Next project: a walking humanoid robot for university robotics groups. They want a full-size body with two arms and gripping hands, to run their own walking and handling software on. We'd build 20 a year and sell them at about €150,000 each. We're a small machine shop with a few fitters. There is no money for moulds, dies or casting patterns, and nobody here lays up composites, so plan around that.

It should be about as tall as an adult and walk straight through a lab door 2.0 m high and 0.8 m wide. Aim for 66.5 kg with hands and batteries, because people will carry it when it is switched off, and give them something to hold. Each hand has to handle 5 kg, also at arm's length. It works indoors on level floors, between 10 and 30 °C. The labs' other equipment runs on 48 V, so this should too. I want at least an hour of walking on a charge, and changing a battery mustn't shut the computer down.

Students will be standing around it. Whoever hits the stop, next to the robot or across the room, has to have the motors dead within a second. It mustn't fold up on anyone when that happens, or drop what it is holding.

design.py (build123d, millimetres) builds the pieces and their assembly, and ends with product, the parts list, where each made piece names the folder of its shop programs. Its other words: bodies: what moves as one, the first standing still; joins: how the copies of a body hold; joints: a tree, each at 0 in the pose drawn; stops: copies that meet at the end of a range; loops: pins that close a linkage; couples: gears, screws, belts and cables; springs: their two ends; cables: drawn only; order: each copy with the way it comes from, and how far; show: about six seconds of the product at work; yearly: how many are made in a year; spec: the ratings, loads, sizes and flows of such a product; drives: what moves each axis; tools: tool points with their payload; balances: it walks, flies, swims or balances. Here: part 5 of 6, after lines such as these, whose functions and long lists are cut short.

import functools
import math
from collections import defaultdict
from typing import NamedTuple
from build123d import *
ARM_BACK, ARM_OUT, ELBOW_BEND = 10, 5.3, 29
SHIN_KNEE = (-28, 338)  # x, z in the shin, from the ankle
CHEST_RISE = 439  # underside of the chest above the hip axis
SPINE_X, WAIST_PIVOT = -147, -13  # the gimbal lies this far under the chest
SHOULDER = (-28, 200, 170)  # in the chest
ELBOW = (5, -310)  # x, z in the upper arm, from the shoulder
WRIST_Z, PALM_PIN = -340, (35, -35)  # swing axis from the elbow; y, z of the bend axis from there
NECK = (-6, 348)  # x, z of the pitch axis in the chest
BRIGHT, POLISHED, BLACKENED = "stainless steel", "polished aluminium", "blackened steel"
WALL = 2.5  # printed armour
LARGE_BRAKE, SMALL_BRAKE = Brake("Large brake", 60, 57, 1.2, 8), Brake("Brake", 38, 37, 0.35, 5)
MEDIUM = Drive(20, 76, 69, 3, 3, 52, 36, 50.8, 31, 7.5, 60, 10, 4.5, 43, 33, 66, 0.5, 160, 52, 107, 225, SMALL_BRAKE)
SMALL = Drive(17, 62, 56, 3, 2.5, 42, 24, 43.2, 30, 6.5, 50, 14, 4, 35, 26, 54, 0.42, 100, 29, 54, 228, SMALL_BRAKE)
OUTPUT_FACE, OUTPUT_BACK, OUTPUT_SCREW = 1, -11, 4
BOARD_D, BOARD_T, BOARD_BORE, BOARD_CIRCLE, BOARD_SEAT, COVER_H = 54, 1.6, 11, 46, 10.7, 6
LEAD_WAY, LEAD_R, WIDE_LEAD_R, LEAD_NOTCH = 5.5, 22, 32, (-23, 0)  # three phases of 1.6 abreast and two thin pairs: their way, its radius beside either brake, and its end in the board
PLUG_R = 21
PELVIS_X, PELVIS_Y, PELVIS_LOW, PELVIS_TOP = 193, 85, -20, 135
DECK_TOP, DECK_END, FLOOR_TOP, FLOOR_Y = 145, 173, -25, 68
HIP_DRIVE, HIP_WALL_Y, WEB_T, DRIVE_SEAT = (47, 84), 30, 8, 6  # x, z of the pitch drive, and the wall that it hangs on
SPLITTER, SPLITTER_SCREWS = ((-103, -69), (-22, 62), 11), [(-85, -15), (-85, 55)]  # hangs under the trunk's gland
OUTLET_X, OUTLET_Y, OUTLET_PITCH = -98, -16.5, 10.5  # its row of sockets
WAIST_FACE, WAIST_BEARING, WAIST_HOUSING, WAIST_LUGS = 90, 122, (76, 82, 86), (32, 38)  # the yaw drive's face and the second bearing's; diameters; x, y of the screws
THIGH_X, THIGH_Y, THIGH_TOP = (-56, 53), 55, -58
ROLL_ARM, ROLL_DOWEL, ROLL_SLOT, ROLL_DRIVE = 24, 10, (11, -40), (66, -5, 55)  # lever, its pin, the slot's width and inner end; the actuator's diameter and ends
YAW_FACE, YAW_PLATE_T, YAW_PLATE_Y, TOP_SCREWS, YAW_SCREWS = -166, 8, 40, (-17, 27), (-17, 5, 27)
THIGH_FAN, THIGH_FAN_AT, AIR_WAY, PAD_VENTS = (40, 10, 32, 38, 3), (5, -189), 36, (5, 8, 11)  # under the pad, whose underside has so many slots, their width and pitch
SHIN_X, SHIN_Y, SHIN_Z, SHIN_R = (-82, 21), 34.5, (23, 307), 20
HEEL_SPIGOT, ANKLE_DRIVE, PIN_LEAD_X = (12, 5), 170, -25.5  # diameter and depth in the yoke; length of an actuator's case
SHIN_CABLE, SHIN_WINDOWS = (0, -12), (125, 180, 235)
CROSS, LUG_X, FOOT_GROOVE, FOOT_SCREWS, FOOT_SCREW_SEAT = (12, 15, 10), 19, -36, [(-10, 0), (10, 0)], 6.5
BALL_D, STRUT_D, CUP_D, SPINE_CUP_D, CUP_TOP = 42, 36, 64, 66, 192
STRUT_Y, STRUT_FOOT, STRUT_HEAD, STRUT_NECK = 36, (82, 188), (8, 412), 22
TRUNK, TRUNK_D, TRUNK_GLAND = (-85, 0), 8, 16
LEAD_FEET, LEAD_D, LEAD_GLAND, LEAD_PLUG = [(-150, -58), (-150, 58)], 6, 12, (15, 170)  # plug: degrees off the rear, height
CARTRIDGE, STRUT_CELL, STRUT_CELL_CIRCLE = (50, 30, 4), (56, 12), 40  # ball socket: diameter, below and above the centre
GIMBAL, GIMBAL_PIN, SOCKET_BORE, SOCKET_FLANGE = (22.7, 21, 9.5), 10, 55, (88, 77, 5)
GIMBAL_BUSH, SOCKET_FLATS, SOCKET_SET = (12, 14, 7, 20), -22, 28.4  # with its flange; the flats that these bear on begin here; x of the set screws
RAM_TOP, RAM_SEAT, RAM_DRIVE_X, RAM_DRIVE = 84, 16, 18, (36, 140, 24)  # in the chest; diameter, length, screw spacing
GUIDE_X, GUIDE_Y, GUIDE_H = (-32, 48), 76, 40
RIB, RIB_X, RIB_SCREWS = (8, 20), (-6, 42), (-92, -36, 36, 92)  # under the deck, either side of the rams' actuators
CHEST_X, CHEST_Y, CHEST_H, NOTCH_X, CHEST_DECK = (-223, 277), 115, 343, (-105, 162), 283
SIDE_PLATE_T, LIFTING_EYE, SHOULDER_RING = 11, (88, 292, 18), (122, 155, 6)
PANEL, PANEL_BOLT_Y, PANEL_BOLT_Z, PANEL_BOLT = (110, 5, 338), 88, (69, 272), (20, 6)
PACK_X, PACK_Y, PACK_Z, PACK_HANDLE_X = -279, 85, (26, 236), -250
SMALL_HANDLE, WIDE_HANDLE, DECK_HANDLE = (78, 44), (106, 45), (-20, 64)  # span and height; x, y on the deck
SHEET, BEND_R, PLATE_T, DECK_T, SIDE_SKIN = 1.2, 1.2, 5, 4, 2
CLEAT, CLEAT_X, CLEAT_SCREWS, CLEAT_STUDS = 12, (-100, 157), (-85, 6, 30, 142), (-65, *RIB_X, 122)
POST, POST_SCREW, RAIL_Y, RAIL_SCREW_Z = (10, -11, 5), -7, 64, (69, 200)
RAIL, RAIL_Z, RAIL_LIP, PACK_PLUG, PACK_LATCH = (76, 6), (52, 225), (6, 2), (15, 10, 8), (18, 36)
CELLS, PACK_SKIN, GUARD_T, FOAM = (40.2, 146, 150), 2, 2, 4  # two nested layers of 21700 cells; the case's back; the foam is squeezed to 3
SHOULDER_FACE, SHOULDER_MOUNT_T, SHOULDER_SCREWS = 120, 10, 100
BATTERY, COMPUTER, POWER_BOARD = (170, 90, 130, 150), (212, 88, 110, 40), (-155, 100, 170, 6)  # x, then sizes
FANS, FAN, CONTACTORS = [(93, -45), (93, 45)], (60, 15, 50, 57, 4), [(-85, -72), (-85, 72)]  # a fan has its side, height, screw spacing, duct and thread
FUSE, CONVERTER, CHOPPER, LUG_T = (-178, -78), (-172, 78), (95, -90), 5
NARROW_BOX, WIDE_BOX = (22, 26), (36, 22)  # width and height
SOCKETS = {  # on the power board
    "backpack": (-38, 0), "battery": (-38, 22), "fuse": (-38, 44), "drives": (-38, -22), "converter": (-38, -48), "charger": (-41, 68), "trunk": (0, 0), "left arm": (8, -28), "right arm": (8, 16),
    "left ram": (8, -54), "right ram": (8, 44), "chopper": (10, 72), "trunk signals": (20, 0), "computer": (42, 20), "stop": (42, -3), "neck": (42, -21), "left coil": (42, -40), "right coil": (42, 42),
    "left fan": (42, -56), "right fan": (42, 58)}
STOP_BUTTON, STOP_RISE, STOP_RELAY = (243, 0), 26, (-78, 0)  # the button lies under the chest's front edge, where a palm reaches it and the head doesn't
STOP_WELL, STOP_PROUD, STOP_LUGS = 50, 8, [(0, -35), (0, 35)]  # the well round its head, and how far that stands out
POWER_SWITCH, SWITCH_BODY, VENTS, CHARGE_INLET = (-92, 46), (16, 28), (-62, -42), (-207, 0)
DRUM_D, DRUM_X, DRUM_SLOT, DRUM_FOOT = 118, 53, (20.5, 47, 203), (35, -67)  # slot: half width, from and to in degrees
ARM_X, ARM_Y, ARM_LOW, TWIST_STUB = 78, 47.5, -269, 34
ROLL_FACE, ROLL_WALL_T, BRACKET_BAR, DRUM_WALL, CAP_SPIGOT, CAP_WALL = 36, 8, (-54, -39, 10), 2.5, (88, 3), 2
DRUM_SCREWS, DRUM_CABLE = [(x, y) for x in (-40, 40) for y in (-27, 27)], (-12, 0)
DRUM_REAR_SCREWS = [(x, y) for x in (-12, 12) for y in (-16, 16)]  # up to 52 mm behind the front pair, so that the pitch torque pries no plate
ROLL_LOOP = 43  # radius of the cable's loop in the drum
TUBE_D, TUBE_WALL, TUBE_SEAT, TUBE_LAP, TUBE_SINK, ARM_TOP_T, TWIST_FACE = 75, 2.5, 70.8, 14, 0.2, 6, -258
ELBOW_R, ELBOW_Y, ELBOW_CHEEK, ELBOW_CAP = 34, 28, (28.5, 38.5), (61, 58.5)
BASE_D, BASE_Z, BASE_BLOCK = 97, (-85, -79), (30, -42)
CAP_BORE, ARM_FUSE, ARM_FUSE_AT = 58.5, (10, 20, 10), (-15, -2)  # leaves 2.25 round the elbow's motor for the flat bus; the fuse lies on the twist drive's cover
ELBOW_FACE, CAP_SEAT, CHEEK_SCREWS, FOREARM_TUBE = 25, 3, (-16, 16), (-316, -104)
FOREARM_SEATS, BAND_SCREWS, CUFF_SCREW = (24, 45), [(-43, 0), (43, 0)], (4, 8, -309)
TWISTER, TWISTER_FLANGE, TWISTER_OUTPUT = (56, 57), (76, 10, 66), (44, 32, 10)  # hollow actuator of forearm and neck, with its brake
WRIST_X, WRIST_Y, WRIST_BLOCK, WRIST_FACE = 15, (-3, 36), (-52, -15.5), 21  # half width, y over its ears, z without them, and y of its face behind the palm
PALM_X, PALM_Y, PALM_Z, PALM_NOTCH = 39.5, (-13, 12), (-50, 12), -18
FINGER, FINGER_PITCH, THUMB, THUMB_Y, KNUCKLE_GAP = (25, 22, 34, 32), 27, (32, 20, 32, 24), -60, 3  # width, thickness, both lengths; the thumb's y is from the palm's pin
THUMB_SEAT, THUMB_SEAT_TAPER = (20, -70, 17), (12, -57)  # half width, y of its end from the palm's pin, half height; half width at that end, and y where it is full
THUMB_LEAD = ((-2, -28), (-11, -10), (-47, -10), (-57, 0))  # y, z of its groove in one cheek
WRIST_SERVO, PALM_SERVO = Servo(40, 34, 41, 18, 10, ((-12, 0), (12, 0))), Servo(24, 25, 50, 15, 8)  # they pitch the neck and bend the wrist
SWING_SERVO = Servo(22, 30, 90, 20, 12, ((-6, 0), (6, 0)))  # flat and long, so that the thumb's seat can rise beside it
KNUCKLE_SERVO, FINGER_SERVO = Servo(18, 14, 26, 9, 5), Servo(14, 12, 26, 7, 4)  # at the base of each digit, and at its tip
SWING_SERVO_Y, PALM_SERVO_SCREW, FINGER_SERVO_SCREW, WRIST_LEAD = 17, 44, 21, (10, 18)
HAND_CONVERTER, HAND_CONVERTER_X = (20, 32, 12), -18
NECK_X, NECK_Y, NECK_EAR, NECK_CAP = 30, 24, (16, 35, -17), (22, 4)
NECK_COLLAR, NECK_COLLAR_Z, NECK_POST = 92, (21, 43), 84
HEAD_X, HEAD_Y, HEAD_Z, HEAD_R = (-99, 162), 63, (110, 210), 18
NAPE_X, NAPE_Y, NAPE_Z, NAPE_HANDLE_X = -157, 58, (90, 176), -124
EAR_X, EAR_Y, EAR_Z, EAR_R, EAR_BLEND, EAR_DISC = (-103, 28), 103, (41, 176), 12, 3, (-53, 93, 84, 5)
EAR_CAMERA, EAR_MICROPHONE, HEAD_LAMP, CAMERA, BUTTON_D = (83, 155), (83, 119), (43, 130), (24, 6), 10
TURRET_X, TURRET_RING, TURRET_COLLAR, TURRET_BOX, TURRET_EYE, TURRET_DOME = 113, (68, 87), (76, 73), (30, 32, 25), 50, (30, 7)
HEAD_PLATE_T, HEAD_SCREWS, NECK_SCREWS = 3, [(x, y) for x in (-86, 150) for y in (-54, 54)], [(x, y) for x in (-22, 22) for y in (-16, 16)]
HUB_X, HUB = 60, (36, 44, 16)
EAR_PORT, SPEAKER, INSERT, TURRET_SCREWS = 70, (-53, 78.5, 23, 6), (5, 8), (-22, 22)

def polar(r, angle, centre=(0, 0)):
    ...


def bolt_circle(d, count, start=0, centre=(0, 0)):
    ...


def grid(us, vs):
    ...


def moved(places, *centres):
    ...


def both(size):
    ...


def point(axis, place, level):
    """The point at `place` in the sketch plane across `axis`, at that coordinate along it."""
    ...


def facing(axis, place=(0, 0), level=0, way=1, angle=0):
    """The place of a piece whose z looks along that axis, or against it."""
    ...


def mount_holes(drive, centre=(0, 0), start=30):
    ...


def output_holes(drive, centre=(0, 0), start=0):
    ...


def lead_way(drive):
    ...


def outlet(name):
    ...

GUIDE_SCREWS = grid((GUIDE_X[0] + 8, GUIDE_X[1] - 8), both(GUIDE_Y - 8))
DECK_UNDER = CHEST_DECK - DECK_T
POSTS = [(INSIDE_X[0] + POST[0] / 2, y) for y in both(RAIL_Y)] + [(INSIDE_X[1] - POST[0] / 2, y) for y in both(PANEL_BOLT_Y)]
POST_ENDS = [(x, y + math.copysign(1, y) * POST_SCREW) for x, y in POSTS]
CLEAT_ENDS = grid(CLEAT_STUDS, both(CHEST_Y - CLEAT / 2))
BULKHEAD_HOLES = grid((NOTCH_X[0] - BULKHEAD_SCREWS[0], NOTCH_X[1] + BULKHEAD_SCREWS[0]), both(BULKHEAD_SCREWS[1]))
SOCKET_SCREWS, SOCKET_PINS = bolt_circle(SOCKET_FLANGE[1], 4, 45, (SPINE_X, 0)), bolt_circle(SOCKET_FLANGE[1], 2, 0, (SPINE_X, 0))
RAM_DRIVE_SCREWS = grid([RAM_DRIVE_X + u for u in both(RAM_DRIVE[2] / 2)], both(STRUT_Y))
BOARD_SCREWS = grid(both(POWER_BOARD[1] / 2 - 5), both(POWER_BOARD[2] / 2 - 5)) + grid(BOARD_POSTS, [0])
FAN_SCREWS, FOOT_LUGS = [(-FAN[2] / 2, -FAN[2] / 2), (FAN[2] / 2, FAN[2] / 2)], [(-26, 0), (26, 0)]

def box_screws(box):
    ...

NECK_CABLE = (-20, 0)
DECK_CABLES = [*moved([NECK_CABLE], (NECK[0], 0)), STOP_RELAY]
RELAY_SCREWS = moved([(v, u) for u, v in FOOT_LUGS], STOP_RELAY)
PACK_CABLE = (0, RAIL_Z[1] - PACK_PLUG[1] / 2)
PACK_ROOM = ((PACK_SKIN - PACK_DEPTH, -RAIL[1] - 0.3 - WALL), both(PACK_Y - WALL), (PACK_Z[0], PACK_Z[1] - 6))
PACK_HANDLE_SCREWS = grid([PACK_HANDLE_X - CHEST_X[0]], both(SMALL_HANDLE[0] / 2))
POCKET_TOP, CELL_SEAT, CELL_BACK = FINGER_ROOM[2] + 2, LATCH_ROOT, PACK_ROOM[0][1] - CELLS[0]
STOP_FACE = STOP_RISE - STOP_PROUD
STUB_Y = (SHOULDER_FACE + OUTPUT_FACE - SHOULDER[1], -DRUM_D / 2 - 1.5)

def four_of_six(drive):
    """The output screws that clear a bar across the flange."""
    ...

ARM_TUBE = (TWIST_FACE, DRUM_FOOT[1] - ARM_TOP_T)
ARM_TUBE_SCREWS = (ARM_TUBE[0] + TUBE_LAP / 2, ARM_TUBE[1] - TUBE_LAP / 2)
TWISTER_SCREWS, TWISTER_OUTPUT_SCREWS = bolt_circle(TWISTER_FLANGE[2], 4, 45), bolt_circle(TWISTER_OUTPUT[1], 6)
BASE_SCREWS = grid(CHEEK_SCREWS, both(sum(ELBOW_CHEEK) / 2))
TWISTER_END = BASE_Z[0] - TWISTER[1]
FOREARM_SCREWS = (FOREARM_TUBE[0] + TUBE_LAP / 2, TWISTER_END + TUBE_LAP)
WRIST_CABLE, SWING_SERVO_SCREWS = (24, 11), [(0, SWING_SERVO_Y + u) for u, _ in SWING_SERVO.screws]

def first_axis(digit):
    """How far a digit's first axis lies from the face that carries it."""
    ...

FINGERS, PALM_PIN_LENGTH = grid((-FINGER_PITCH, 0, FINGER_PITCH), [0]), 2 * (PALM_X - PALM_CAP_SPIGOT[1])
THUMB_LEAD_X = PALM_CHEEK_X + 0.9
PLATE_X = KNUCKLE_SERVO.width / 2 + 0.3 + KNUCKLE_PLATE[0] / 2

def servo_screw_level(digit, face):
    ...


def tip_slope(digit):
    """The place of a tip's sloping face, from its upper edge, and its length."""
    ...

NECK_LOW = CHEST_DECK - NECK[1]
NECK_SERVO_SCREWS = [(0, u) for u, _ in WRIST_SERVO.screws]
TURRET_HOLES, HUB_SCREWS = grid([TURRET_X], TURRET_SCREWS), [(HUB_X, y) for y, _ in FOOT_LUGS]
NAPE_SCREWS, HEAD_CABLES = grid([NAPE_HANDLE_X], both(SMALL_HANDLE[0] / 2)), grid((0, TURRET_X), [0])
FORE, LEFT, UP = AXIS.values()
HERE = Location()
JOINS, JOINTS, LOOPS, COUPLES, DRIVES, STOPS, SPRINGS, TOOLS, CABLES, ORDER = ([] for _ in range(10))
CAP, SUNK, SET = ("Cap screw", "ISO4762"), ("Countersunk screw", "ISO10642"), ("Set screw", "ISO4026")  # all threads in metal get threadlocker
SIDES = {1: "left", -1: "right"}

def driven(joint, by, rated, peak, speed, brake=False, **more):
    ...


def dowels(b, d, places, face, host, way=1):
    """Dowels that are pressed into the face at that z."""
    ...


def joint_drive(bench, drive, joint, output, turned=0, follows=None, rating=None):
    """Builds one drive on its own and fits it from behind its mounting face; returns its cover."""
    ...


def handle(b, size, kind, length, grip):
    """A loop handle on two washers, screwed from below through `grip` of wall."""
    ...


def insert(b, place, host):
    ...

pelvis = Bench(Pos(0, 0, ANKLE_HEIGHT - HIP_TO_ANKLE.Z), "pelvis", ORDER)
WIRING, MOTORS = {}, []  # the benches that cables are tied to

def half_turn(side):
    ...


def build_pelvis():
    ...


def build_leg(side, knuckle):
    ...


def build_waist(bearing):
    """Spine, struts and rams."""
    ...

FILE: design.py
def build_chest():
    chest = pelvis.at(Pos(0, 0, CHEST_RISE), "chest")
    f = chest.aside()
    dowels(f, 3, SOCKET_PINS, PLATE_T, f.put("Chest floor"))
    socket = f.put("Spine socket", UP * 50, at=Pos(SPINE_X, 0, 0))
    f.screws(CAP, 5, 10, "z", SOCKET_SCREWS, PLATE_T + SOCKET_FLANGE[2], 1)
    f.put("Ram guide", UP * 20, at=Pos(0, 0, PLATE_T))
    f.screws(CAP, 5, 45, "z", GUIDE_SCREWS, PLATE_T + GUIDE_H, 1)
    f.step([f.copy("Fan", Pos(*place, PLATE_T)) for place in FANS], UP * 20)
    f.screws(CAP, 4, 20, "z", moved(FAN_SCREWS, *FANS), PLATE_T + FAN[1], 1)
    f.step([f.copy(name, Pos(*place, PLATE_T)) for name, place in zip(("Contactor", "Contactor", "Fuse holder", "Converter", "Chopper"), (*CONTACTORS, FUSE, CONVERTER, CHOPPER))], UP * 30)
    f.screws(CAP, 4, 10, "z", moved(FOOT_LUGS, *CONTACTORS, FUSE, CONVERTER, CHOPPER), PLATE_T + LUG_T, 1)
    f.put("Charge inlet", -UP * 35, at=facing("z", CHARGE_INLET, 0, -1))
    stop = f.at(Pos(STOP_BUTTON))
    stop.put("Stop well", UP * 20)
    stop.screws(CAP, 4, 10, "z", STOP_LUGS, PLATE_T + LUG_T, 1)
    stop.put("Stop button", -UP * 45, at=facing("z", level=STOP_FACE, way=-1))
    stop.put("Stop contacts", UP * 30, at=facing("z", level=STOP_FACE + DECK_T, way=-1))
    f.put("Battery", UP * 30, at=Pos(BATTERY[0], 0, PLATE_T))
    f.step([f.copy("Chest post", Pos(x, y, 0) * half_turn(math.copysign(1, y))) for x, y in POSTS], UP * 30)
    f.screws(SUNK, 4, 16, "z", POST_ENDS + moved(box_screws(BATTERY), (BATTERY[0], 0)), 0, -1)
    chest.fit("chest floor", f, UP * 100)
    for way in both(1):
        chest.put("Pull dowel 12x20", FORE * way * 25, at=facing("x", (0, WAIST_PIVOT), SPINE_X + way * (SPINE_CUP_D / 2 + 0.3), -way), press=socket)
    chest.screws(SET, 4, 8, "z", grid([SPINE_X + u for u in both(SOCKET_SET)], [0]), WAIST_PIVOT + GIMBAL_BUSH[0] / 2 + 8, 1)
    chest.put("Trunk guide", -UP * 20, at=facing("z", TRUNK, 0, -1))
    for side, name in SIDES.items():
        ram, a = f"{name} ram", chest.at(Pos(RAM_DRIVE_X, side * STRUT_Y, 0))
        actuator = [a.copy("Ram actuator case", Pos(0, 0, DECK_UNDER)), a.copy("Ram actuator rod", Pos(0, 0, RAM_SEAT), ram)]
        a.step(actuator, UP * 30)
        chest.joint(ram, "slide", "chest", ram, UP, at=(STRUT_HEAD[0], side * STRUT_Y, 0))
        if side > 0:
            driven("waist pitch", actuator, 180, 300, 44, True, **{"with": "waist roll"})  # two rams on 155 mm; the drivers hold them under their 370 N m
        else:
            driven("waist roll", actuator, 86, 150, 190, True, **{"with": "waist pitch"})  # the same on 36 mm, with 1.2 kN and 2.1 kN each
    for side, name in SIDES.items():
        p, joint = chest.aside(), f"{name} shoulder pitch"
        plate = p.put(f"{name.title()} side plate")
        for z in (PLATE_T + CLEAT / 2, DECK_UNDER - CLEAT / 2):
            p.put("Cleat", -LEFT * side * 20, at=Pos(0, side * (CHEST_Y - CLEAT / 2), z) * Rot(90 - 90 * side, 0, 0))
            p.screws(SUNK, 4, 16, "y", grid(CLEAT_SCREWS, [z]), side * (CHEST_Y - CLEAT), -side)
        m = p.at(facing("y", SHOULDER[::2], side * SHOULDER_FACE, side))
        m.put("Shoulder mount", UP * 20)
        m.screws(CAP, 4, 10, "z", bolt_circle(SHOULDER_SCREWS, 6), CHEST_Y - SHOULDER_FACE, -1)
        m.put("Shoulder ring", UP * 20, at=Pos(0, 0, CHEST_Y + SIDE_PLATE_T - SHOULDER_FACE), glue=plate)
        joint_drive(m, MEDIUM, joint, f"{name} shoulder", side * ARM_BACK)
        m.screws(SUNK, 3, 16, "z", mount_holes(MEDIUM), SHOULDER_MOUNT_T, 1)
        chest.fit(f"{name} chest side", p, LEFT * side * 100)
    chest.screws(SUNK, 4, 16, "z", CLEAT_ENDS, 0, -1)

    d, board = chest.aside(), moved(BOARD_SCREWS, (POWER_BOARD[0], 0))
    deck = d.put("Chest deck")
    d.step([d.copy("Deck rib", Pos(x, 0, 0)) for x in RIB_X], -UP * 20)
    d.screws(SUNK, 4, 12, "z", grid(RIB_X, RIB_SCREWS), CHEST_DECK, 1)
    for place in DECK_CABLES:
        d.put("Plate cable bush", -UP * 10, at=facing("z", place, DECK_UNDER, -1), press=deck)
    d.put("Stop relay", UP * 20, at=facing("z", STOP_RELAY, CHEST_DECK, angle=90))
    d.screws(CAP, 4, 10, "z", RELAY_SCREWS, CHEST_DECK + LUG_T, 1)
    d.put("Power switch", UP * 30, at=Pos(*POWER_SWITCH, CHEST_DECK))
    d.put("Computer", -UP * 20, at=Pos(COMPUTER[0], 0, DECK_UNDER))
    d.screws(SUNK, 4, 16, "z", moved(box_screws(COMPUTER), (COMPUTER[0], 0)), CHEST_DECK, 1)
    d.step([d.copy("Standoff", facing("z", place, DECK_UNDER, -1)) for place in board], -UP * 15)
    d.put("Power board", -UP * 20, at=facing("z", (POWER_BOARD[0], 0), DECK_UNDER - POWER_BOARD[3], -1))
    d.screws(CAP, 3, 6, "z", board, DECK_UNDER - POWER_BOARD[3] - BOARD_T, -1)
    for y in both(DECK_HANDLE[1]):
        handle(d.at(Pos(DECK_HANDLE[0], y, CHEST_DECK) * Rot(0, 0, 90)), WIDE_HANDLE, CAP, 16, DECK_T)
    for x, side in zip(NOTCH_X, (-1, 1)):
        d.put("Bulkhead", UP * 20, at=Pos(x, 0, CHEST_DECK) * half_turn(side))
    d.screws(CAP, 4, 6, "z", BULKHEAD_HOLES, CHEST_DECK + SHEET, 1)
    n = d.aside(Pos(point("y", NECK, 0)))
    base = n.put("Neck base")
    for side in both(1):
        n.put("Neck cheek", LEFT * side * 15, at=half_turn(side), glue=base)
    servo = [n.copy("Wrist servo case", Rot(180, 0, 90)), n.copy("Wrist servo hub", Rot(180, 0, 90), "neck")]
    n.step(servo, UP * 70)
    n.screws(CAP, 4, 16, "z", NECK_SERVO_SCREWS, NECK_LOW + 16, -1)
    d.fit("neck base", n, UP * 20)
    d.screws(SUNK, 4, 12, "z", moved(NECK_SCREWS, (NECK[0], 0)), DECK_UNDER, -1)
    chest.fit("chest deck", d, UP * 100)
    chest.screws(SUNK, 4, 16, "z", CLEAT_ENDS + POST_ENDS, CHEST_DECK, 1)
    chest.screws(SUNK, 5, 16, "z", RAM_DRIVE_SCREWS, CHEST_DECK, 1)

    back, front = chest.at(Pos(CHEST_X[0], 0, 0)), chest.at(Pos(CHEST_X[1] - SHEET, 0, 0))
    back.put("Rear hood", -FORE * 130)
    rail = back.put("Pack rail", -FORE * 20)
    back.screws(SUNK, 5, 16, "x", grid(both(RAIL_Y), RAIL_SCREW_Z), -RAIL[1], -1)
    back.put("Pack plug", -FORE * 20, at=Pos(0, 0, RAIL_Z[1]), glue=rail)
    pack = back.aside()
    case = pack.put("Pack case")
    pack.put("Pack socket", FORE * 20, at=Pos(0, 0, RAIL_Z[1]), glue=case)
    handle(pack.at(Pos(PACK_HANDLE_SCREWS[0][0], 0, PACK_Z[1])), SMALL_HANDLE, SUNK, 16, 6)
    filling = pack.aside()
    lid = filling.put("Pack lid")
    cells = filling.put("Pack cells", UP * 20, glue=lid)
    foam = filling.put("Pack foam", -FORE * 20, at=Pos(PACK_ROOM[0][0] + 0.05 + GUARD_T, 0, 0), glue=cells)
    filling.put("Pack guard", -FORE * 55, at=Pos(PACK_ROOM[0][0] + 0.05, 0, 0), glue=foam)
    pack.fit("pack cells", filling, -UP * 220)
    JOINS.append([lid, case, "glue"])
    pack.put("Latch tab", -UP * 30, glue=case)
    back.fit("backpack", pack, UP * 210, -FORE * 20)
    JOINS.append([case, rail, "snap"])
    front.put("Front hood", FORE * 130, at=half_turn(-1))
    front.put("Front panel", FORE * 20)
    front.step([front.copy("Panel bolt", facing("x", place, SHEET)) for place in grid(both(PANEL_BOLT_Y), PANEL_BOLT_Z)], FORE * 20)
    WIRING["chest"] = chest
    return chest, servo


def twister(b, joint, output, span):
    """A hollow actuator whose flange is screwed to z = 0."""
    unit = [b.copy("Hollow actuator case"), b.copy("Hollow actuator output", body=output)]
    b.step(unit, UP * 20)
    b.screws(CAP, 4, 20, "z", TWISTER_SCREWS, TWISTER_FLANGE[1], 1)
    b.joint(joint, "hinge", b.body, output, UP, span)
    driven(joint, unit, 5, 12, 290, True)


def build_head(chest, servo):
    neck = chest.at(Pos(point("y", NECK, 0)), "neck")
    yoke = neck.put("Neck yoke", UP * 50)
    hexagon_pin(neck, "Neck pin", LEFT * 80, servo[1], Rot(0, 0, 90), press=yoke)
    for side in both(1):
        neck.put("Neck cap", LEFT * side * 10, at=facing("y", level=side * NECK_EAR[1], way=side), press=yoke)
    neck.joint("neck pitch", "hinge", "chest", "neck", LEFT, (-25, 25))
    driven("neck pitch", servo, 4.5, 10, 175, True)
    twister(neck.at(Pos(0, 0, NECK_COLLAR_Z[1])), "neck yaw", "head", (-70, 70))
    head, plate_top = neck.at(body="head"), HEAD_Z[0] + HEAD_PLATE_T
    head.put("Neck post", UP * 60)
    p, t = head.aside(), head.aside(Pos(TURRET_X, 0, 0))
    turret = t.put("Turret")
    t.put("Turret ring", UP * 30)
    t.put("Camera", FORE * 35, at=facing("x", (0, TURRET_EYE), TURRET_BOX[0] - 3), glue=turret)
    for side, y in zip(both(1), TURRET_SCREWS):
        t.put("Turret dome", LEFT * side * 15, at=facing("y", (0, TURRET_EYE), side * TURRET_BOX[1], side), glue=turret)
        insert(t, Pos(0, y, HEAD_Z[0]), turret)
    plate = p.put("Head plate")
    for place in HEAD_CABLES:
        p.put("Head cable bush", UP * 10, at=Pos(*place, plate_top), press=plate)
    p.fit("turret", t, -UP * 20)
    p.screws(CAP, 4, 12, "z", TURRET_HOLES, plate_top, 1)
    p.put("Sensor hub", UP * 20, at=Pos(HUB_X, 0, plate_top) * Rot(0, 0, 90))
    p.screws(CAP, 3, 8, "z", HUB_SCREWS, plate_top + LUG_T, 1)
    head.fit("head plate", p, UP * 40)
    head.screws(CAP, 3, 20, "z", TWISTER_OUTPUT_SCREWS, plate_top, 1)
    s = head.aside()
    shell = s.put("Head shell")
    handle(s.at(Pos(NAPE_HANDLE_X, 0, NAPE_Z[1])), SMALL_HANDLE, CAP, 16, 6)
    s.put("Head strip", UP * 50, glue=shell)
    for place in HEAD_SCREWS:
        insert(s, facing("z", place, plate_top, -1), shell)
    for side in both(1):
        s.put("Speaker", UP * 45, LEFT * side * 50, at=facing("z", (SPEAKER[0], side * SPEAKER[1]), EAR_Z[0] + WALL), glue=shell)
        s.put("Ear disc", LEFT * side * 15, at=facing("y", EAR_DISC[:2], side * EAR_Y, side), glue=shell)
        s.put("Camera", FORE * 35, at=facing("x", (side * EAR_CAMERA[0], EAR_CAMERA[1]), EAR_X[1]), glue=shell)
        s.put("Microphone", FORE * 20, at=facing("x", (side * EAR_MICROPHONE[0], EAR_MICROPHONE[1]), EAR_X[1]), glue=shell)
        s.put("Status lamp", LEFT * side * 20, at=facing("y", HEAD_LAMP, side * HEAD_Y, side), glue=shell)
    head.fit("head shell", s, UP * 90)
    head.screws(SUNK, 4, 12, "z", HEAD_SCREWS, HEAD_Z[0], -1)
    WIRING["neck"], WIRING["head"] = neck, head


def hexagon_pin(b, name, move, hub, at=HERE, **holder):
    """Its flats carry the torque; retaining compound takes up their play in the hub."""
    pin = b.put(name, move, at=at, **holder)
    JOINS.append([pin, hub, "glue"])
    return pin


def servo_screw(b, digit, wall):
    """Holds the servo of a digit that hangs under z = 0."""
    b.screws(SUNK, 2, 10, "y", [(0, servo_screw_level(digit, 0))], wall, -1)


def build_digit(b, name, kind, digit):
    """Two segments under z = 0, each on the hub of a servo that sits in the piece before it."""
    own = face = b.aside()
    base = ("base", f"{kind} segment", digit[2], "Knuckle", f"{kind} base pin", "Segment pad", Pos(0, -digit[1] / 2, 0), (0.55, 1.6, 110))
    tip = ("tip", f"{kind} tip", digit[3], "Finger", f"{kind} pin", f"{kind} tip pad", tip_slope(digit)[0], (0.2, 0.6, 200))
    for part, piece_name, length, drive, pin, rubber, place, rating in (base, tip):
        joint, before = f"{name} {part}", face.body
        s = face.at(Pos(0, 0, -first_axis(digit)), joint)
        servo = [s.copy(f"{drive} servo case", body=before), s.copy(f"{drive} servo hub")]
        s.step(servo, -UP * 20)
        if face is not own:
            servo_screw(face, digit, -digit[1] / 2)
        if face is own:
            shell = s.aside()
            link_copy = shell.put(piece_name)
            holders = [shell.put("Knuckle plate", UP * 35, at=Pos(x, 0, 0), glue=link_copy) for x in both(PLATE_X)]
            s.fit(joint, shell, -UP * 25)
        else:
            link_copy = s.put(piece_name, -UP * 25)
            holders = [link_copy]
        pin_copy = hexagon_pin(s, pin, FORE * 40, servo[1])
        JOINS.extend([pin_copy, holder, "glue"] for holder in holders)
        s.at(place).put(rubber, -LEFT * 5, glue=link_copy)
        s.joint(joint, "hinge", before, joint, -FORE, (0, 80))
        driven(joint, servo, *rating)  # the thumb closes with 47 N at 34 mm, and its worm keeps that without current: on rubber (0.8) a pinch holds 75 N
        WIRING[joint] = s.at(body=before)
        face = s.at(Pos(0, 0, digit[1] / 2 - length))
    b.fit(name, own, -UP * 20)


def build_hand(b, name):
    """Palm, fingers and thumb, about the wrist's bend axis; the thumb comes last, since it hides the middle finger's screw."""
    palm = b.put("Palm")
    b.put("Palm pad", -LEFT * 5, at=Pos(0, PALM_Y[0], 0), glue=palm)
    for k, place in enumerate(FINGERS):
        root = b.at(Pos(*place, PALM_Z[0]))
        build_digit(root, f"{name} finger {k + 1}", "Finger", FINGER)
        servo_screw(root, FINGER, PALM_Y[0])
    root = b.at(Pos(0, 0, -THUMB_SEAT[2]))
    build_digit(root.at(Pos(0, THUMB_Y, 0) * half_turn(-1)), f"{name} thumb", "Thumb", THUMB)
    servo_screw(root, THUMB, THUMB_SEAT[1])
    return palm


def radial_screws(b, level):
    for way in both(1):
        for axis in "xy":
            b.screws(SUNK, 3, 6, axis, [(0, level)], way * (TUBE_D / 2 - TUBE_SINK), way)

def build_arm(chest, side):
    name = SIDES[side]
    pitched = chest.at(Pos(SHOULDER[0], side * SHOULDER[1], SHOULDER[2]) * Rot(0, ARM_BACK, 0), f"{name} shoulder")
    shoulder, arm = pitched.at(half_turn(side)), pitched.at(Rot(side * ARM_OUT, 0, 0), f"{name} upper arm")
    drum, roll, twist, elbow = arm.at(half_turn(side)), f"{name} shoulder roll", f"{name} arm twist", f"{name} elbow"
    shoulder.put("Shoulder bracket", LEFT * 40)
    shoulder.screws(SUNK, OUTPUT_SCREW, 25, "y", four_of_six(MEDIUM), STUB_Y[1], 1)
    joint_drive(shoulder.at(facing("x", level=ROLL_FACE)), MEDIUM, roll, arm.body, ARM_OUT)
    shoulder.screws(SUNK, 3, 16, "x", mount_holes(MEDIUM), ROLL_FACE + ROLL_WALL_T, 1)
    cups = [drum.put("Drum", FORE * 80), None]
    drum.screws(SUNK, OUTPUT_SCREW, 20, "x", output_holes(MEDIUM), DRUM_X - CAP_SPIGOT[1], 1)
    drum.put("Drum cable bush", -UP * 20, at=facing("z", DRUM_CABLE, DRUM_FOOT[1], -1), press=cups[0])
    cups[1] = drum.put("Drum end", -FORE * 40)
    for way, cup in zip((1, -1), cups):
        drum.put("Drum cap", FORE * way * 15, at=facing("x", level=way * DRUM_X, way=way), press=cup)
    arm.put("Arm top", -UP * 20)
    arm.screws(SUNK, 5, 16, "z", DRUM_SCREWS + DRUM_REAR_SCREWS, ARM_TUBE[1], -1)
    spar = arm.aside(Pos(ELBOW[0], 0, 0))
    spar.put("Twist plug")
    motor = spar.at(facing("z", level=TWIST_FACE, way=-1))
    cover = joint_drive(motor, SMALL, twist, elbow)
    motor.put("Arm fuse", -UP * 10, at=facing("z", ARM_FUSE_AT, SMALL.end, -1), glue=cover)
    spar.screws(SUNK, 3, 16, "z", mount_holes(SMALL), ARM_LOW + WALL, -1)
    spar.put("Arm tube", UP * 100)
    radial_screws(spar, ARM_TUBE_SCREWS[0])
    arm.fit(f"{name} arm spar", spar, -UP * 30)
    radial_screws(arm.at(Pos(ELBOW[0], 0, 0)), ARM_TUBE_SCREWS[1])

    barrel = arm.at(Pos(point("y", ELBOW, 0)), elbow)
    barrel.put("Elbow barrel", -UP * 30)
    barrel.screws(CAP, OUTPUT_SCREW, 20, "z", four_of_six(SMALL), TWIST_FACE - OUTPUT_FACE - ELBOW[1] - 12, -1)
    fork = barrel.at(Rot(0, -ELBOW_BEND, 0), f"{name} elbow fork")
    joint_drive(barrel.at(facing("y", level=ELBOW_FACE)), SMALL, elbow, fork.body, -ELBOW_BEND)
    barrel.screws(SUNK, 3, 10, "y", mount_holes(SMALL), ELBOW_Y, 1)
    cheeks = {1: fork.put("Elbow drive cheek", LEFT * 20)}
    fork.screws(SUNK, OUTPUT_SCREW, 16, "y", output_holes(SMALL), ELBOW_CHEEK[1] - CAP_SEAT, 1)
    fork.put("Elbow cable bush", LEFT * 15, at=facing("y", level=ELBOW_CHEEK[1] - CAP_SEAT), press=cheeks[1])
    fork.put("Elbow base", -UP * 50)
    cheeks[-1] = fork.put("Elbow idle cheek", -LEFT * 40, at=half_turn(-1))
    fork.screws(SUNK, 5, 16, "z", BASE_SCREWS, BASE_Z[0], -1)
    for way, cheek in cheeks.items():
        fork.put("Elbow cap", LEFT * way * 30, at=facing("y", level=way * (ELBOW_CHEEK[1] - CAP_SEAT), way=way), press=cheek)
    forearm = fork.at(body=f"{name} forearm")
    twister(fork.at(facing("z", level=BASE_Z[0], way=-1)), f"{name} forearm twist", forearm.body, (-90, 90))
    forearm.put("Forearm plug", -UP * 30)
    forearm.screws(CAP, 3, 12, "z", TWISTER_OUTPUT_SCREWS, TWISTER_END - 6, -1)
    forearm.put("Forearm tube", -UP * 50)
    radial_screws(forearm, FOREARM_SCREWS[1])
    sleeve = fork.aside()
    band = sleeve.put("Forearm band")
    for place in BAND_SCREWS:
        insert(sleeve, Pos(*place, BASE_Z[0]), band)
    fork.fit(f"{name} forearm band", sleeve, -UP * 240)
    fork.screws(SUNK, 4, 12, "z", BAND_SCREWS, BASE_Z[1], 1)

    w = forearm.aside(Pos(0, 0, WRIST_Z) * half_turn(side))
    wrist, hand, across = w.at(body=f"{name} wrist"), f"{name} hand", Pos(0, SWING_SERVO_Y, 0) * Rot(0, 0, 90)
    wrist_plug = w.put("Wrist plug", at=Pos(0, 0, -WRIST_Z))
    w.put("Plate cable bush", UP * 10, at=Pos(*WRIST_CABLE, SWING_SERVO.reach + 6), press=wrist_plug)
    w.put("Hand converter", UP * 10, at=Pos(HAND_CONVERTER_X, 0, SWING_SERVO.reach + 6), glue=wrist_plug)
    swing = [w.copy("Swing servo case", across), wrist.copy("Swing servo hub", across)]
    w.step(swing, -UP * 80)
    w.screws(CAP, 4, 12, "z", SWING_SERVO_SCREWS, SWING_SERVO.reach + 6, 1)
    block_copy = wrist.put("Wrist block", -UP * 40)
    hexagon_pin(wrist, "Wrist pin", LEFT * 70, swing[1], Pos(0, sum(WRIST_Y) / 2, 0) * Rot(0, 0, 90), glue=block_copy)
    forearm.fit(wrist.body, w, -UP * 90)
    radial_screws(forearm, FOREARM_SCREWS[0])
    cuff, (m, length, level) = forearm.at(Rot(0, 0, 40)), CUFF_SCREW
    cuff.put("Cuff", -UP * 100)
    for way in both(1):
        cuff.screws(SET, m, length, "y", [(0, level)], way * (TUBE_D / 2 + length), way)
    wrist = wrist._replace(steps=ORDER)
    knuckle = wrist.at(Pos(0, *PALM_PIN))
    bend = [knuckle.copy("Palm servo case", Rot(90, 0, 0)), knuckle.copy("Palm servo hub", Rot(90, 0, 0), hand)]
    knuckle.step(bend, LEFT * 50)
    wrist.screws(SUNK, 3, 10, "z", [(0, PALM_PIN[0] - PALM_SERVO_SCREW)], WRIST_BLOCK[0], -1)
    h = knuckle.aside(body=hand)
    palm = build_hand(h, name)
    knuckle.fit(hand, h, -UP * 40)
    hexagon_pin(knuckle.at(body=hand), "Palm pin", FORE * 90, bend[1], Rot(90, 0, 0), glue=palm)
    for way in both(1):
        knuckle.put("Palm cap", FORE * way * 10, at=facing("x", level=way * PALM_X, way=way), body=hand, glue=palm)
    arm.put("Arm lid", -FORE * 80, snap=arm.put("Arm shell", FORE * 160))

    pitched.joint(f"{name} shoulder pitch", "hinge", "chest", pitched.body, -LEFT, (ARM_BACK - 50, ARM_BACK + 170))
    shoulder.joint(roll, "hinge", pitched.body, arm.body, FORE, (-10 - ARM_OUT, 120 - ARM_OUT))
    barrel.joint(twist, "hinge", arm.body, elbow, UP * side, (-90, 90))
    barrel.joint(elbow, "hinge", elbow, fork.body, -LEFT, (-73, 67))
    w.joint(f"{name} wrist swing", "hinge", forearm.body, wrist.body, -LEFT * side, (-45, 45))
    h.joint(f"{name} wrist bend", "hinge", wrist.body, hand, -FORE, (-45, 45), after={roll: 5})  # the thigh is in the thumb's way while the arm hangs
    driven(f"{name} wrist swing", swing, 6, 10, 175, True)
    driven(f"{name} wrist bend", bend, 3, 8, 190, True)  # its brake holds the laden hand without current
    TOOLS.append({"on": palm, "at": h.spot((0, -25, -40)), "payload_kg": 5})
    WIRING.update({b.body: b for b in (shoulder, arm, fork, forearm, wrist, h)}, **{f"{name} drum": drum, f"{name} barrel": barrel})


knuckles, waist_bearing = build_pelvis()
for side in SIDES:
    build_leg(side, knuckles[side])
build_waist(waist_bearing)
chest, neck_servo = build_chest()
build_head(chest, neck_servo)
for side in SIDES:
    build_arm(chest, side)


# Rails
#   48 V: chest battery and backpack (10 Ah and 40 A each) meet behind two ideal diodes on the power board; slow 60 A fuse.
#             Walking takes 15 A; the computer keeps the sum of all drives under 50 A, and under 110 A for a second.
#             A 54.6 V 5 A charger plugs into the chest's underside, and feeds both batteries through a fuse and a diode each.
#   48 V drives: that rail after both contactors in series. It feeds every motor of the robot, and the brakes.
#             Each leg: 30 A rated, 60 A at all peaks together; 2.5 mm2 (35 A), slow 35 A fuse in the splitter. Each hip pitch and the waist yaw: 13 A; 1 mm2, 15 A fuse there.
#             Each arm: 23 A rated, 58 A at all peaks together; 1.5 mm2 (25 A), 25 A fuse on the power board. Each ram: 10 A fuse. Neck: 2.8 A at peak, 3 A fuse.
#             A fuse stands wherever the section drops: slow 7.5 A behind the arm twist, for elbow, forearm and hand (6 A rated, 12.5 A at all peaks; 0.5 mm2, 10 A);
#             2 A in the hand's converter, for the flat lead to the wrist's bend servo (0.25 mm2, 6 A); slow 10 A on each driver board, for its tails.
#             The chopper burns what the drives feed back, which the diodes keep from the cells.
#   12 V hands: a converter in each wrist makes it from the drive rail for the eight finger servos; 2 A rated, limited to 5 A.
#   12 V logic, 6 of 15 A: from the converter, ahead of the contactors; no motor but the fans hangs on it. Its branches have fuses on the power board:
#             computer and head 3.8 A (5 A fuse), trunk with the thighs' fans 1.2 A (2 A), arms and rams 0.5 A (2 A), stop relay and coils 0.8 A (2 A), fans 0.3 A (1 A).
#             The power switch lies in the converter's remote input: without 12 V the contactors are open and all is off.
#   On each driver board: 12 V for the gates, made from the drive rail; 5 V for the code disc's reader and 3.3 V for the controller, from either 12 V.
# Stop: the button's two contacts and the radio handset work the stop relay. It tells the computer at once, which brings all axes to rest; after 0.5 s it drops
#             both contactors, whatever the computer does. That cuts all 47 drives, and the friction brakes of all 31 axes outside the hands fall in, so the robot stays
#             standing; the fingers' worms keep the grip.
#             The drives come back only after a reset on the handset.
# Bus cable: 48 V and 0 V have two PTFE cores each, laid as a quad, with the thin ones for 12 V and CAN in its gaps, in a thin sheath.
#             Trunk: 4 x 2.5 mm2 (6.2 bare of its sheath, 8 in it; 55 A). Legs: 4 x 1.25 mm2 (4.6 and 5.5). Arms: 4 x 0.75 mm2 (3.9 and 4.5).
#             From the arm's fuse down and in the neck they have one core of 0.5 mm2 each (1.3 thick; the cable is 3).
#             The bus doesn't run through the boards: behind each plug it is crimp-spliced to two short tails of 0.5 mm2 a pole, so a plug carries only its own drive's 13 A.
#             The bought actuators of the legs take the bus at its full section, and have their own fuses.
#             Where it passes a drive, its cores lie side by side under the cover. Crimped contacts are drawn through the bores bare, and then click into their keyed housings.
#             The leads in the hands are flat: 48 V, 12 V, 0 V and the CAN pair as far as the wrist's bend servo, and the last four from there.
# Each of the 15 joint drives has its own driver board: a three-phase bridge for 25 A in the motor for a second (13 A from the bus), a switch for the brake,
# a nonius reader over both tracks of the output's code disc (absolute), and two linear Hall sensors a quarter period apart over the motor's ring (commutation).
# It reads the thermistor in the winding and always reports it, so that the computer can bring the robot to rest at 80 C, and lowers the current from 90 C on; after 0.1 s it chops the brake's current to a half, and so its heat to a quarter.
# A fan in each thigh drives 8 m3/h past the yaw and knee drives and the roll actuator: their 90 W in walking warm the thigh by 25 K.
# Bought actuators and servos have their drivers and encoders inside.
#   CAN 1, 2: trunk, splitter; each leg: hip pitch; through the hip shaft to hip roll, hip yaw, knee, both ankle actuators and the ankle's load pin.
#             That pin and the force sensors of both actuators give the ground's force and its centre, on heel, sole or toes.
#             The splitter also feeds the inertial unit, the waist yaw board and the struts' load cells.
#   CAN 3, 4: each arm: shoulder pitch, shoulder roll, arm twist, elbow, forearm twist, both wrist servos, eight finger servos.
#   CAN 5: both rams. CAN 6: neck pitch and neck yaw, both on 48 V.
#   Ethernet with 12 V: computer to the sensor hub, and from there to three cameras, two microphones, two speakers and two lamps.
#   Fans, chopper, stop relay and charge inlet: plugs of their own on the power board.
LEG_BUS, ARM_BUS, BUS, THIN_BUS, SIGNAL, HEAVY, PHASE_LEAD = 5.5, 4.5, 4, 3, 2, 6, 1.6  # diameters
SPREAD_BUS, FLAT_BUS, FINGER_LEAD, BRAKE_LEAD, FLEX = 2.2, 1.3, 1.2, 0.9, "#c87820 plastic"  # the thicknesses of flat cables


def cable(d, *legs, finish="black rubber", bend=3.2):
    """Straight runs and bends of so many diameters; each leg is a bench and the corners that move with it."""
    corners, through = [(b.body, Vector(b.spot(p))) for b, *points in legs for p in points], []
    runs = [(end - start).normalized() for (_, start), (_, end) in zip(corners, corners[1:])]
    for (body, here), come, go in zip(corners, runs[:1] + runs, runs + runs[-1:]):
        reach = bend * d * math.tan(math.radians(come.get_angle(go)) / 2)
        for spot, way in ((here - come * reach, come), (here + go * reach, go)):
            if not through or (spot - Vector(through[-1][1])).length > 0.5:
                through.append([body, [round(v, 2) for v in spot], [round(v, 4) for v in way]])
    CABLES.append({"d": d, "finish": finish, "through": through})


def board(joint, *points):
    """A leg that ends on a drive's board, whose parts look to -z."""
    return (WIRING[f"{joint} board"], *points)


def plug(joint, side, *points):
    """The same, outward from its plug (side 1) or from the notch opposite."""
    return board(joint, (1, side * PLUG_R, -2.6), *points)


def inward(leg):
    return (leg[0], *reversed(leg[1:]))


def pass_by(joint, thick=SPREAD_BUS):
    """The bus under a drive's cover, from its plug over the bore to the notch opposite."""
    cable(thick, plug(joint, 1), plug(joint, -1), finish=FLEX)


def wire_drive(b, drive):
    """The motor's three phases, and the pairs of its thermistor and its brake, up to the board."""
    (x, _), top, winding = lead_way(drive), drive.board - BOARD_T, drive.stack_end - drive.winding
    wide = 1 if drive.has_carrier else -1

    def tail(u, y, rise):
        """Past a wide brake the leads come out beside the board, and bend in over it."""
        return [(u, y, top - rise), (LEAD_NOTCH[0] + 3.5, y, top - rise + 1.5)] if drive.has_carrier else [(u, y, top)]

    phases, pairs = x + wide * 0.45, x - wide * 1.05
    for y in (-1.7, 0, 1.7):
        cable(PHASE_LEAD, (b, (phases, y, winding), *tail(phases, y, 2.1)))
    cable(BRAKE_LEAD, (b, (pairs, 0.6, winding), *tail(pairs, 0.6, 3.5)), finish="white rubber")
    cable(BRAKE_LEAD, (b, (-drive.brake.d / 2, -0.6, drive.back - 2), (pairs, -0.6, drive.back - 5), *tail(pairs, -0.6, 3.5)), finish="red rubber")


def from_splitter(name, level, *points):
    """A leg that starts in a socket of the splitter and drops to that height."""
    return (pelvis, (*outlet(name), PELVIS_TOP - SPLITTER[2] + 6), (*outlet(name), level), *points)


def wire_pelvis():
    low, gap = WAIST_FACE + MEDIUM.board - BOARD_T - 2.6, 6
    cable(BUS, from_splitter("waist yaw", 60, (OUTLET_X, 52, low), (SPINE_X + 1, 52, low)), plug("waist yaw", 1))
    cable(BUS, from_splitter("right hip pitch", 30, (-HIP_DRIVE[0] - 1, 52.4, 24)), plug("right hip pitch", 1))
    cable(BUS, from_splitter("left hip pitch", 26, (HIP_DRIVE[0] + 1, -gap, 26), (HIP_DRIVE[0] + 1, -52.4, 26)), plug("left hip pitch", 1))
    cable(SIGNAL, from_splitter("inertial unit", -10, (-45, 4.5, -10), (-30, 4.5, FLOOR_TOP + 3.5), (-11, 4.5, FLOOR_TOP + 3.5)))
    for side, name in SIDES.items():
        foot, tip = LEAD_FEET[side > 0], -CUP_D / 2 - 17
        cable(FINGER_LEAD, (WIRING[f"{name} cup"], (-27.2, 0, LEAD_PLUG[1] - 2), (-26.3, 0, DECK_TOP + STRUT_CELL[1])))
        cable(LEAD_D, (WIRING[f"{name} cup"], (tip, 0, LEAD_PLUG[1]), (tip - 40, 0, LEAD_PLUG[1])), (pelvis, (-90, foot[1], 186), (*foot, 184), (*foot, 60)),
              inward(from_splitter(f"{name} cell", 60)), finish=BRIGHT)
    return {1: from_splitter("left leg", 0, (-45, -gap, 0), (0, -gap, 0)), -1: from_splitter("right leg", 33, (-45, gap, 33), (0, gap, 33), (0, gap, 0))}


def wire_leg(side, feed):
    """The bus slides in the yoke and in the shin's bush: a bight beside the roll actuator gives it 20 mm, and one above the knee 35."""
    name = SIDES[side]
    knuckle, hip, thigh, shin, foot, roll = (WIRING[f"{name} {link}"] for link in ("knuckle", "hip", "thigh", "shin", "foot", "hip roll actuator"))
    yaw, knee, loop = f"{name} hip yaw", f"{name} knee", -48.4
    cable(LEG_BUS, feed, (knuckle, (0, -80, 0), (0, -66, 2.4), (0, -34.4, 2.4), (0, -34.4, -19)),
          (hip, (3, -25, -37), (0, -25, -78), (-12, -46, -90), (-16, -46, -113), (2, -48, -134)), (roll, (*polar(ROLL_DRIVE[0] / 2, -72), 6)), bend=3)
    cable(LEG_BUS, (roll, (0, -2, ROLL_DRIVE[1])), board(yaw, (0, 0, -2.6)))
    cable(LEG_BUS, plug(yaw, -1, (1, loop, -2.6)), plug(knee, -1))
    cable(LEG_BUS, plug(knee, 1), (thigh, (-0.5, loop, -335), (-32, loop, -335), (-32, loop, -365.5), (19, loop, -365.5), (19, -12, -365.5), (-1, -12, -403)),
          (shin, (*SHIN_CABLE, SHIN_Z[1] + 8), (*SHIN_CABLE, 275), (4, SHIN_CABLE[1], 258), (4, SHIN_CABLE[1], 235), (-13, SHIN_CABLE[1], 235)), bend=3)
    cable(BUS, (shin, (SHIN_KNEE[0], -4, SHIN_WINDOWS[-1]), (SHIN_KNEE[0], 4, SHIN_WINDOWS[-1])))
    cable(SIGNAL, (WIRING[f"{name} ankle left actuator"], (18, 8, -ANKLE_DRIVE)), (shin, (-20, 24, 72), (-19, 24, 42), (-19, 3, 40)), (foot, (PIN_LEAD_X, 0, 24), (PIN_LEAD_X, 0, 0), (-LUG_X, 0, 0)))
    fan_y, fan_z = THIGH_FAN_AT
    level = YAW_FACE + MEDIUM.board - BOARD_T - 2.6
    cable(FINGER_LEAD, (thigh, (THIGH_X[0], fan_y, fan_z), (-43, fan_y, fan_z), (-43, fan_y, level), (-30, 30, level), (1, 30, level)), plug(yaw, 1), finish=FLEX)
    pass_by(yaw)
    pass_by(knee)


def wire_arm(side):
    name = SIDES[side]
    shoulder, drum, arm, barrel, fork, forearm, wrist, hand = (WIRING[f"{name} {link}"] for link in ("shoulder", "drum", "upper arm", "barrel", "elbow fork", "forearm", "wrist", "hand"))
    pitch, roll, twist, elbow = (f"{name} {joint}" for joint in ("shoulder pitch", "shoulder roll", "arm twist", "elbow"))
    cable(ARM_BUS, on_power_board(f"{name} arm", 210), (chest, (-70, side * 43, 215), (SHOULDER[0] + 1, side * 43, 215)), inward(plug(pitch, -side)))
    cable(ARM_BUS, board(pitch, (0, 0, -2.6)), (shoulder, (0, -46, 0), (-41, -46, 0), (-41, -35, 38), (-41, 1, 41)), inward(plug(roll, 1)))
    out, back = ([(x, *polar(ROLL_LOOP, angle)) for angle in angles] for x, angles in ((-41, (-90, -55, -20, 20)), (DRUM_CABLE[0] - 2, (20, -20, -55))))  # a loop that rolls in the drum as the arm lifts
    cable(ARM_BUS, plug(roll, -1), (shoulder, *out), (drum, *back, (*DRUM_CABLE, -ROLL_LOOP), (*DRUM_CABLE, -100)), inward(plug(twist, 1, (1, PLUG_R, -30))), bend=3)
    ridge, tail, (fuse_x, fuse_y), half = SMALL.od / 2 + 1.2, BOARD_D / 2 + 1.1, ARM_FUSE_AT, ARM_FUSE[1] / 2
    cable(SPREAD_BUS, plug(twist, -1, (1, -PLUG_R, -12), (fuse_x, -PLUG_R, -12), (fuse_x, fuse_y - half, -12)), finish=FLEX)
    cable(FLAT_BUS, board(twist, (fuse_x, fuse_y + half, -12), (fuse_x, 15, -12), (0, 15, -12), (0, 0, -12), (0, 0, 0)), (barrel, (0, 0, ridge), (0, -23.5, ridge), (0, -28, tail), (0, -53, tail)), inward(plug(elbow, -1)), finish=FLEX)
    for joint in (pitch, roll, twist):
        pass_by(joint)
    pass_by(elbow, FLAT_BUS)
    cable(THIN_BUS, board(elbow, (0, 0, -2.6)), (fork, (0, 52, 0), (0, 52, -22), (0, 31, -22), (0, 31, -58), (0, 11, -58), (0, 11, BASE_Z[0])))
    plug_top, case, w = SWING_SERVO.reach + 6, SWING_SERVO.thick / 2, forearm.at(Pos(0, 0, WRIST_Z) * half_turn(side))
    x, down, up = WRIST_CABLE[0] + 0.7, *(WRIST_CABLE[1] + y for y in both(1.8))
    cable(THIN_BUS, (fork, (0, -20, BASE_Z[0]), (0, -20, -70), (0, 0, -70)), (forearm, (0, 0, -170)), (w, (x, down, plug_top + 30), (x, down, plug_top - 17), (case, down, plug_top - 17)))
    cable(THIN_BUS, (w, (case, up, plug_top - 21), (x, up, plug_top - 21), (x, up, plug_top + 9), (HAND_CONVERTER_X + HAND_CONVERTER[0] / 2, up, plug_top + 9)))
    x, y = WRIST_LEAD
    cable(FINGER_LEAD, (w, (case, y, 14), (case + 11, y, 14), (case + 11, y, 0)), (wrist, (x, y, WRIST_BLOCK[1] + 1), (x, y, PALM_PIN[1] + PALM_SERVO.thick / 2)), finish=FLEX)
    (y, z), socket = THUMB_LEAD[0], KNUCKLE_SERVO.reach - first_axis(THUMB) - THUMB_SEAT[2]
    groove = [(THUMB_LEAD_X, *corner) for corner in THUMB_LEAD]
    cable(FINGER_LEAD, (wrist.at(Pos(0, *PALM_PIN)), (3, y, -PALM_SERVO.thick / 2)), (hand, (3, y, z), *groove, (0, THUMB_Y, THUMB_LEAD[-1][1]), (0, THUMB_Y, socket)), finish=FLEX)
    for x, _ in FINGERS:
        socket, start = PALM_Z[0] + KNUCKLE_SERVO.reach - first_axis(FINGER), x / 4
        cable(FINGER_LEAD, (wrist.at(Pos(0, *PALM_PIN)), (start, 0, -PALM_SERVO.thick / 2)), (hand, *([(start, 0, -28), (x, 0, -28)] if x else []), (x, 0, socket)), finish=FLEX)
    for digit, size in (("thumb", THUMB), ("finger 1", FINGER), ("finger 2", FINGER), ("finger 3", FINGER)):
        base, r = WIRING[f"{name} {digit} base"], KNUCKLE_SERVO.thick / 2
        cable(FINGER_LEAD, (base, (0, r, 3.5), (0, r + 0.8, 0), (0, r + 0.8, -3.5)), (WIRING[f"{name} {digit} tip"].at(Pos(0, 0, FINGER_SERVO.reach)), (0, 0, 0)), finish=FLEX)


def on_power_board(socket, level, *points):
    """A leg that starts in a socket of the power board and drops to that height."""
    x, y = POWER_BOARD[0] + SOCKETS[socket][0], -SOCKETS[socket][1]
    return (chest, (x, y, DECK_UNDER - POWER_BOARD[3] - BOARD_T - 8), (x, y, level), *points)


def wire_chest():
    socket, computer = BATTERY[0] - BATTERY[1] / 2, COMPUTER[0] - COMPUTER[1] / 2
    (fuse_x, fuse_y), (converter_x, converter_y), (right, left), stud = FUSE, CONVERTER, CONTACTORS, PLATE_T + 58
    cable(HEAVY, on_power_board("battery", 175, (-110, 0, 175), (70, 0, 175), (90, 0, 161), (socket, 0, 161)))  # between the rams' actuators, 36 above the rams' highest reach
    cable(HEAVY, on_power_board("backpack", PACK_CABLE[1], (CHEST_X[0], *PACK_CABLE)))
    for y, colour in zip(both(7), ("black", "red")):  # in the backpack, from its cells to its socket
        cable(THIN_BUS, (chest.at(Pos(CHEST_X[0], y, 0)), (-16, 0, CELL_SEAT + CELLS[2]), (-12, 0, RAIL_Z[1] + 3), (-RAIL[1] - 0.3, 0, RAIL_Z[1] + 3)), finish=f"{colour} rubber")
    cable(HEAVY, on_power_board("fuse", 150, (fuse_x, fuse_y, 90), (fuse_x, fuse_y, PLATE_T + NARROW_BOX[1])), finish="red rubber")
    cable(BUS, (chest, (fuse_x + 14, fuse_y, PLATE_T + NARROW_BOX[1]), (fuse_x + 14, fuse_y, 90), (right[0] - 10, right[1], 90), (right[0] - 10, right[1], stud)), finish="red rubber")
    cable(BUS, (chest, (right[0] + 10, right[1], stud), (right[0] + 10, right[1], 85), (left[0] + 10, left[1], 85), (left[0] + 10, left[1], stud)), finish="red rubber")
    cable(BUS, on_power_board("drives", 150, (left[0] - 10, left[1], 100), (left[0] - 10, left[1], stud)), finish="red rubber")
    cable(HEAVY, on_power_board("converter", 150, (converter_x, converter_y, 90), (converter_x, converter_y, PLATE_T + WIDE_BOX[1])))
    for (x, y), name in zip(CONTACTORS, ("right coil", "left coil")):
        cable(SIGNAL, on_power_board(name, 135, (x - 35, y, 80), (x - 35, y, 40), (x - 20, y, 40)))
    for (x, y), name in zip(FANS, ("right fan", "left fan")):
        cable(SIGNAL, on_power_board(name, 125, (x - 50, y * 2, 125), (x - 27, y * 1.4, 50), (x - 27, y * 1.4, PLATE_T + FAN[1])))
    cable(BUS, on_power_board("chopper", 108, (-110, CHOPPER[1] - 5, 108), (CHOPPER[0], CHOPPER[1] - 5, 108), (CHOPPER[0], CHOPPER[1] - 5, PLATE_T + NARROW_BOX[1])))
    for x, colour in zip(both(1.5), ("black", "red")):
        lead = chest.at(Pos(x, 0, 0))
        cable(FINGER_LEAD, (lead, (*POWER_SWITCH, CHEST_DECK - SWITCH_BODY[1]), (*POWER_SWITCH, 247), (-100, 90, 220), (converter_x + 14, 90, 70), (converter_x + 14, 90, PLATE_T + WIDE_BOX[1])), finish=f"{colour} rubber")
    (relay_x, _), (stop_x, stop_y) = STOP_RELAY, STOP_BUTTON
    cable(THIN_BUS, on_power_board("stop", 245, (relay_x - 1.8, 0, 245), (relay_x - 1.8, 0, CHEST_DECK + 6)))
    cable(THIN_BUS, (chest, (relay_x + 1.8, 0, CHEST_DECK + 6), (relay_x + 1.8, 0, 222), (stop_x, stop_y, 222), (stop_x, stop_y, STOP_FACE + DECK_T + 42)))
    cable(BUS, on_power_board("charger", 170, (*CHARGE_INLET, 70), (*CHARGE_INLET, SWITCH_BODY[1])))
    cable(THIN_BUS, on_power_board("trunk signals", 250, (POWER_BOARD[0] + 2, 0, 235)))
    cable(HEAVY, on_power_board("computer", 200, (-90, -10, 200), (70, -10, 200), (120, -10, 260), (computer, -10, 260)))
    for side, name in SIDES.items():
        cable(BUS, on_power_board(f"{name} ram", 240, (-50, side * STRUT_Y, 240), (RAM_DRIVE_X - RAM_DRIVE[0] / 2, side * STRUT_Y, 240)))
    cable(TRUNK_D, on_power_board("trunk", 225, (-198, 0, 140), (*TRUNK, 70), (*TRUNK, -110)),  # it slides in its guide; the bow in the chest gives 34 mm, and the waist asks 17
          (pelvis, (TRUNK[0] + 26, 0, 255), (*TRUNK, 190), (*TRUNK, PELVIS_TOP)), finish=BRIGHT, bend=8)

def wire_head():
    base, neck, head = chest.at(Pos(point("y", NECK, 0))), WIRING["neck"], WIRING["head"]
    (x, _), half, flange, top = NECK_CABLE, WRIST_SERVO.thick / 2, NECK_COLLAR_Z[1], HEAD_Z[0] + HEAD_PLATE_T
    rear, front, side_y, level = HUB_X - HUB[1] / 2, HUB_X + HUB[1] / 2, HUB[0] / 2, top + 10
    cable(THIN_BUS, on_power_board("neck", 228), (base, (x - 1.5, 1.8, -120), (x - 1.5, 1.8, -25), (-half, 1.8, -15)))
    cable(THIN_BUS, (base, (half, 0, -20), (half + 4.5, 0, -10), (half + 4.5, 0, 12)), (neck, (12, 0, 30), (12, 0, flange)))
    cable(THIN_BUS, (chest, (COMPUTER[0] - COMPUTER[1] / 2, 5, 268), (100, 5, 268), (60, 5, 250)), (base, (x - 1.5, -1.8, -98), (x - 1.5, -1.8, 12)), (neck, (0, 0, 32)), (head, (0, 0, level), (rear, 0, level)))
    cable(SIGNAL, (head, (front, 0, level), (TURRET_X, 0, level), (TURRET_X, 0, 80), (TURRET_X - 12, 0, TURRET_EYE + 14), (TURRET_X - 12, 0, TURRET_EYE), (TURRET_X + TURRET_BOX[0] - 29, 0, TURRET_EYE)))
    for side in both(1):
        start = [(rear, side * y, level) for y in (6, 10, 14)]
        cable(SIGNAL, (head, start[0], (-45, side * 6, level + 20), (-45, side * EAR_CAMERA[0], EAR_CAMERA[1]), (EAR_X[1] - 26, side * EAR_CAMERA[0], EAR_CAMERA[1])))
        cable(THIN_BUS, (head, start[2], (-20, side * 20, level + 5), (-20, side * EAR_MICROPHONE[0], level + 5), (5, side * EAR_MICROPHONE[0], EAR_MICROPHONE[1]), (EAR_X[1] - 10, side * EAR_MICROPHONE[0], EAR_MICROPHONE[1])))
        cable(THIN_BUS, (head, start[1], (SPEAKER[0], side * 12, level + 2), (SPEAKER[0], side * SPEAKER[1], level + 2), (SPEAKER[0], side * SPEAKER[1], EAR_Z[0] + WALL + SPEAKER[3])))
        for lamp_x, colour in ((HEAD_LAMP[0] - 1, "red"), (HEAD_LAMP[0] + 1, "black")):
            cable(FINGER_LEAD, (head, (lamp_x, side * side_y, level), (lamp_x, side * 30, level), (lamp_x, side * 42, HEAD_LAMP[1]), (lamp_x, side * (HEAD_Y - 10), HEAD_LAMP[1])), finish=f"{colour} rubber")


for side, feed in wire_pelvis().items():
    wire_leg(side, feed)
    wire_arm(side)
for motor in MOTORS:
    wire_drive(*motor)
wire_chest()
wire_head()


def pair(**moves):
    return {f"{name} {joint.replace('_', ' ')}": value for joint, value in moves.items() for name in SIDES.values()}


def grip(angle):
    return {f"{name} {digit} {part}": angle for name in SIDES.values() for digit in ("thumb", "finger 1", "finger 2", "finger 3") for part in ("base", "tip")}


def stride(name, share):
    lift = {"hip pitch": 50, "hip roll": 10, "hip yaw": 15, "knee": 55, "ankle pitch": 10, "ankle roll": 8}
    return {f"{name} {joint}": angle * share for joint, angle in lift.items()}


SHOW = [
    {"move": {"neck yaw": 40, "neck pitch": 12, "waist yaw": 12, **pair(shoulder_roll=35, shoulder_pitch=20)}, "seconds": 1},
    {"move": {"neck yaw": 0, "waist yaw": 0, "waist pitch": 10, **pair(shoulder_roll=8, shoulder_pitch=55, arm_twist=10, elbow=30, forearm_twist=20, wrist_swing=15, wrist_bend=-20)}, "seconds": 1},
    {"move": {**grip(25), **pair(wrist_bend=0)}, "seconds": 0.5},
    {"move": {"neck pitch": 0, "waist pitch": 0, "waist roll": 6, **pair(shoulder_pitch=70, elbow=55), **stride("left", 1)}, "seconds": 1.2},
    {"move": {"waist roll": 0, **stride("left", 0)}, "seconds": 0.8},
    {"move": {"waist roll": -6, **stride("right", 1)}, "seconds": 0.8},
    {"move": {"waist roll": 0, **stride("right", 0), **grip(0)}, "seconds": 0.8},
]

# ---------------------------------------------------------------- Bought units and the parts list
BRAKES = {brake: f"spring-applied friction brake {brake.d} mm, 48 V {brake.watts} W, {brake.holds} N m, for holding and for emergency stops from 6000 rpm" for brake in (SMALL_BRAKE, LARGE_BRAKE)}
ROLL_ACTUATOR = "roller screw actuator 66 mm, 48 V, with brake, encoder, CAN driver, bushed eye and cable duct, 5.3 kN rated, 8 kN peak, stroke 24, 50 mm/s"
ANKLE_ACTUATOR = "flat ball screw actuator 48 V with brake, encoder, force sensor, CAN driver and rod ends, 1 kN rated, 2.2 kN peak, stroke 60, 200 mm/s"
RAM_ACTUATOR = "roller screw actuator 48 V with brake, encoder and CAN driver, 1.2 kN rated, 3 kN peak, stroke 110, 120 mm/s"
HOLLOW_ACTUATOR = "hollow shaft actuator 56 mm, 48 V, with encoder, CAN driver and a spring-applied brake that holds 12 N m, 5 N m rated, 12 N m peak"
SERVO_10 = "CAN bus servo 48 V with hollow output and a spring-applied brake that holds 10 N m, 4.5 N m rated, 10 N m peak"
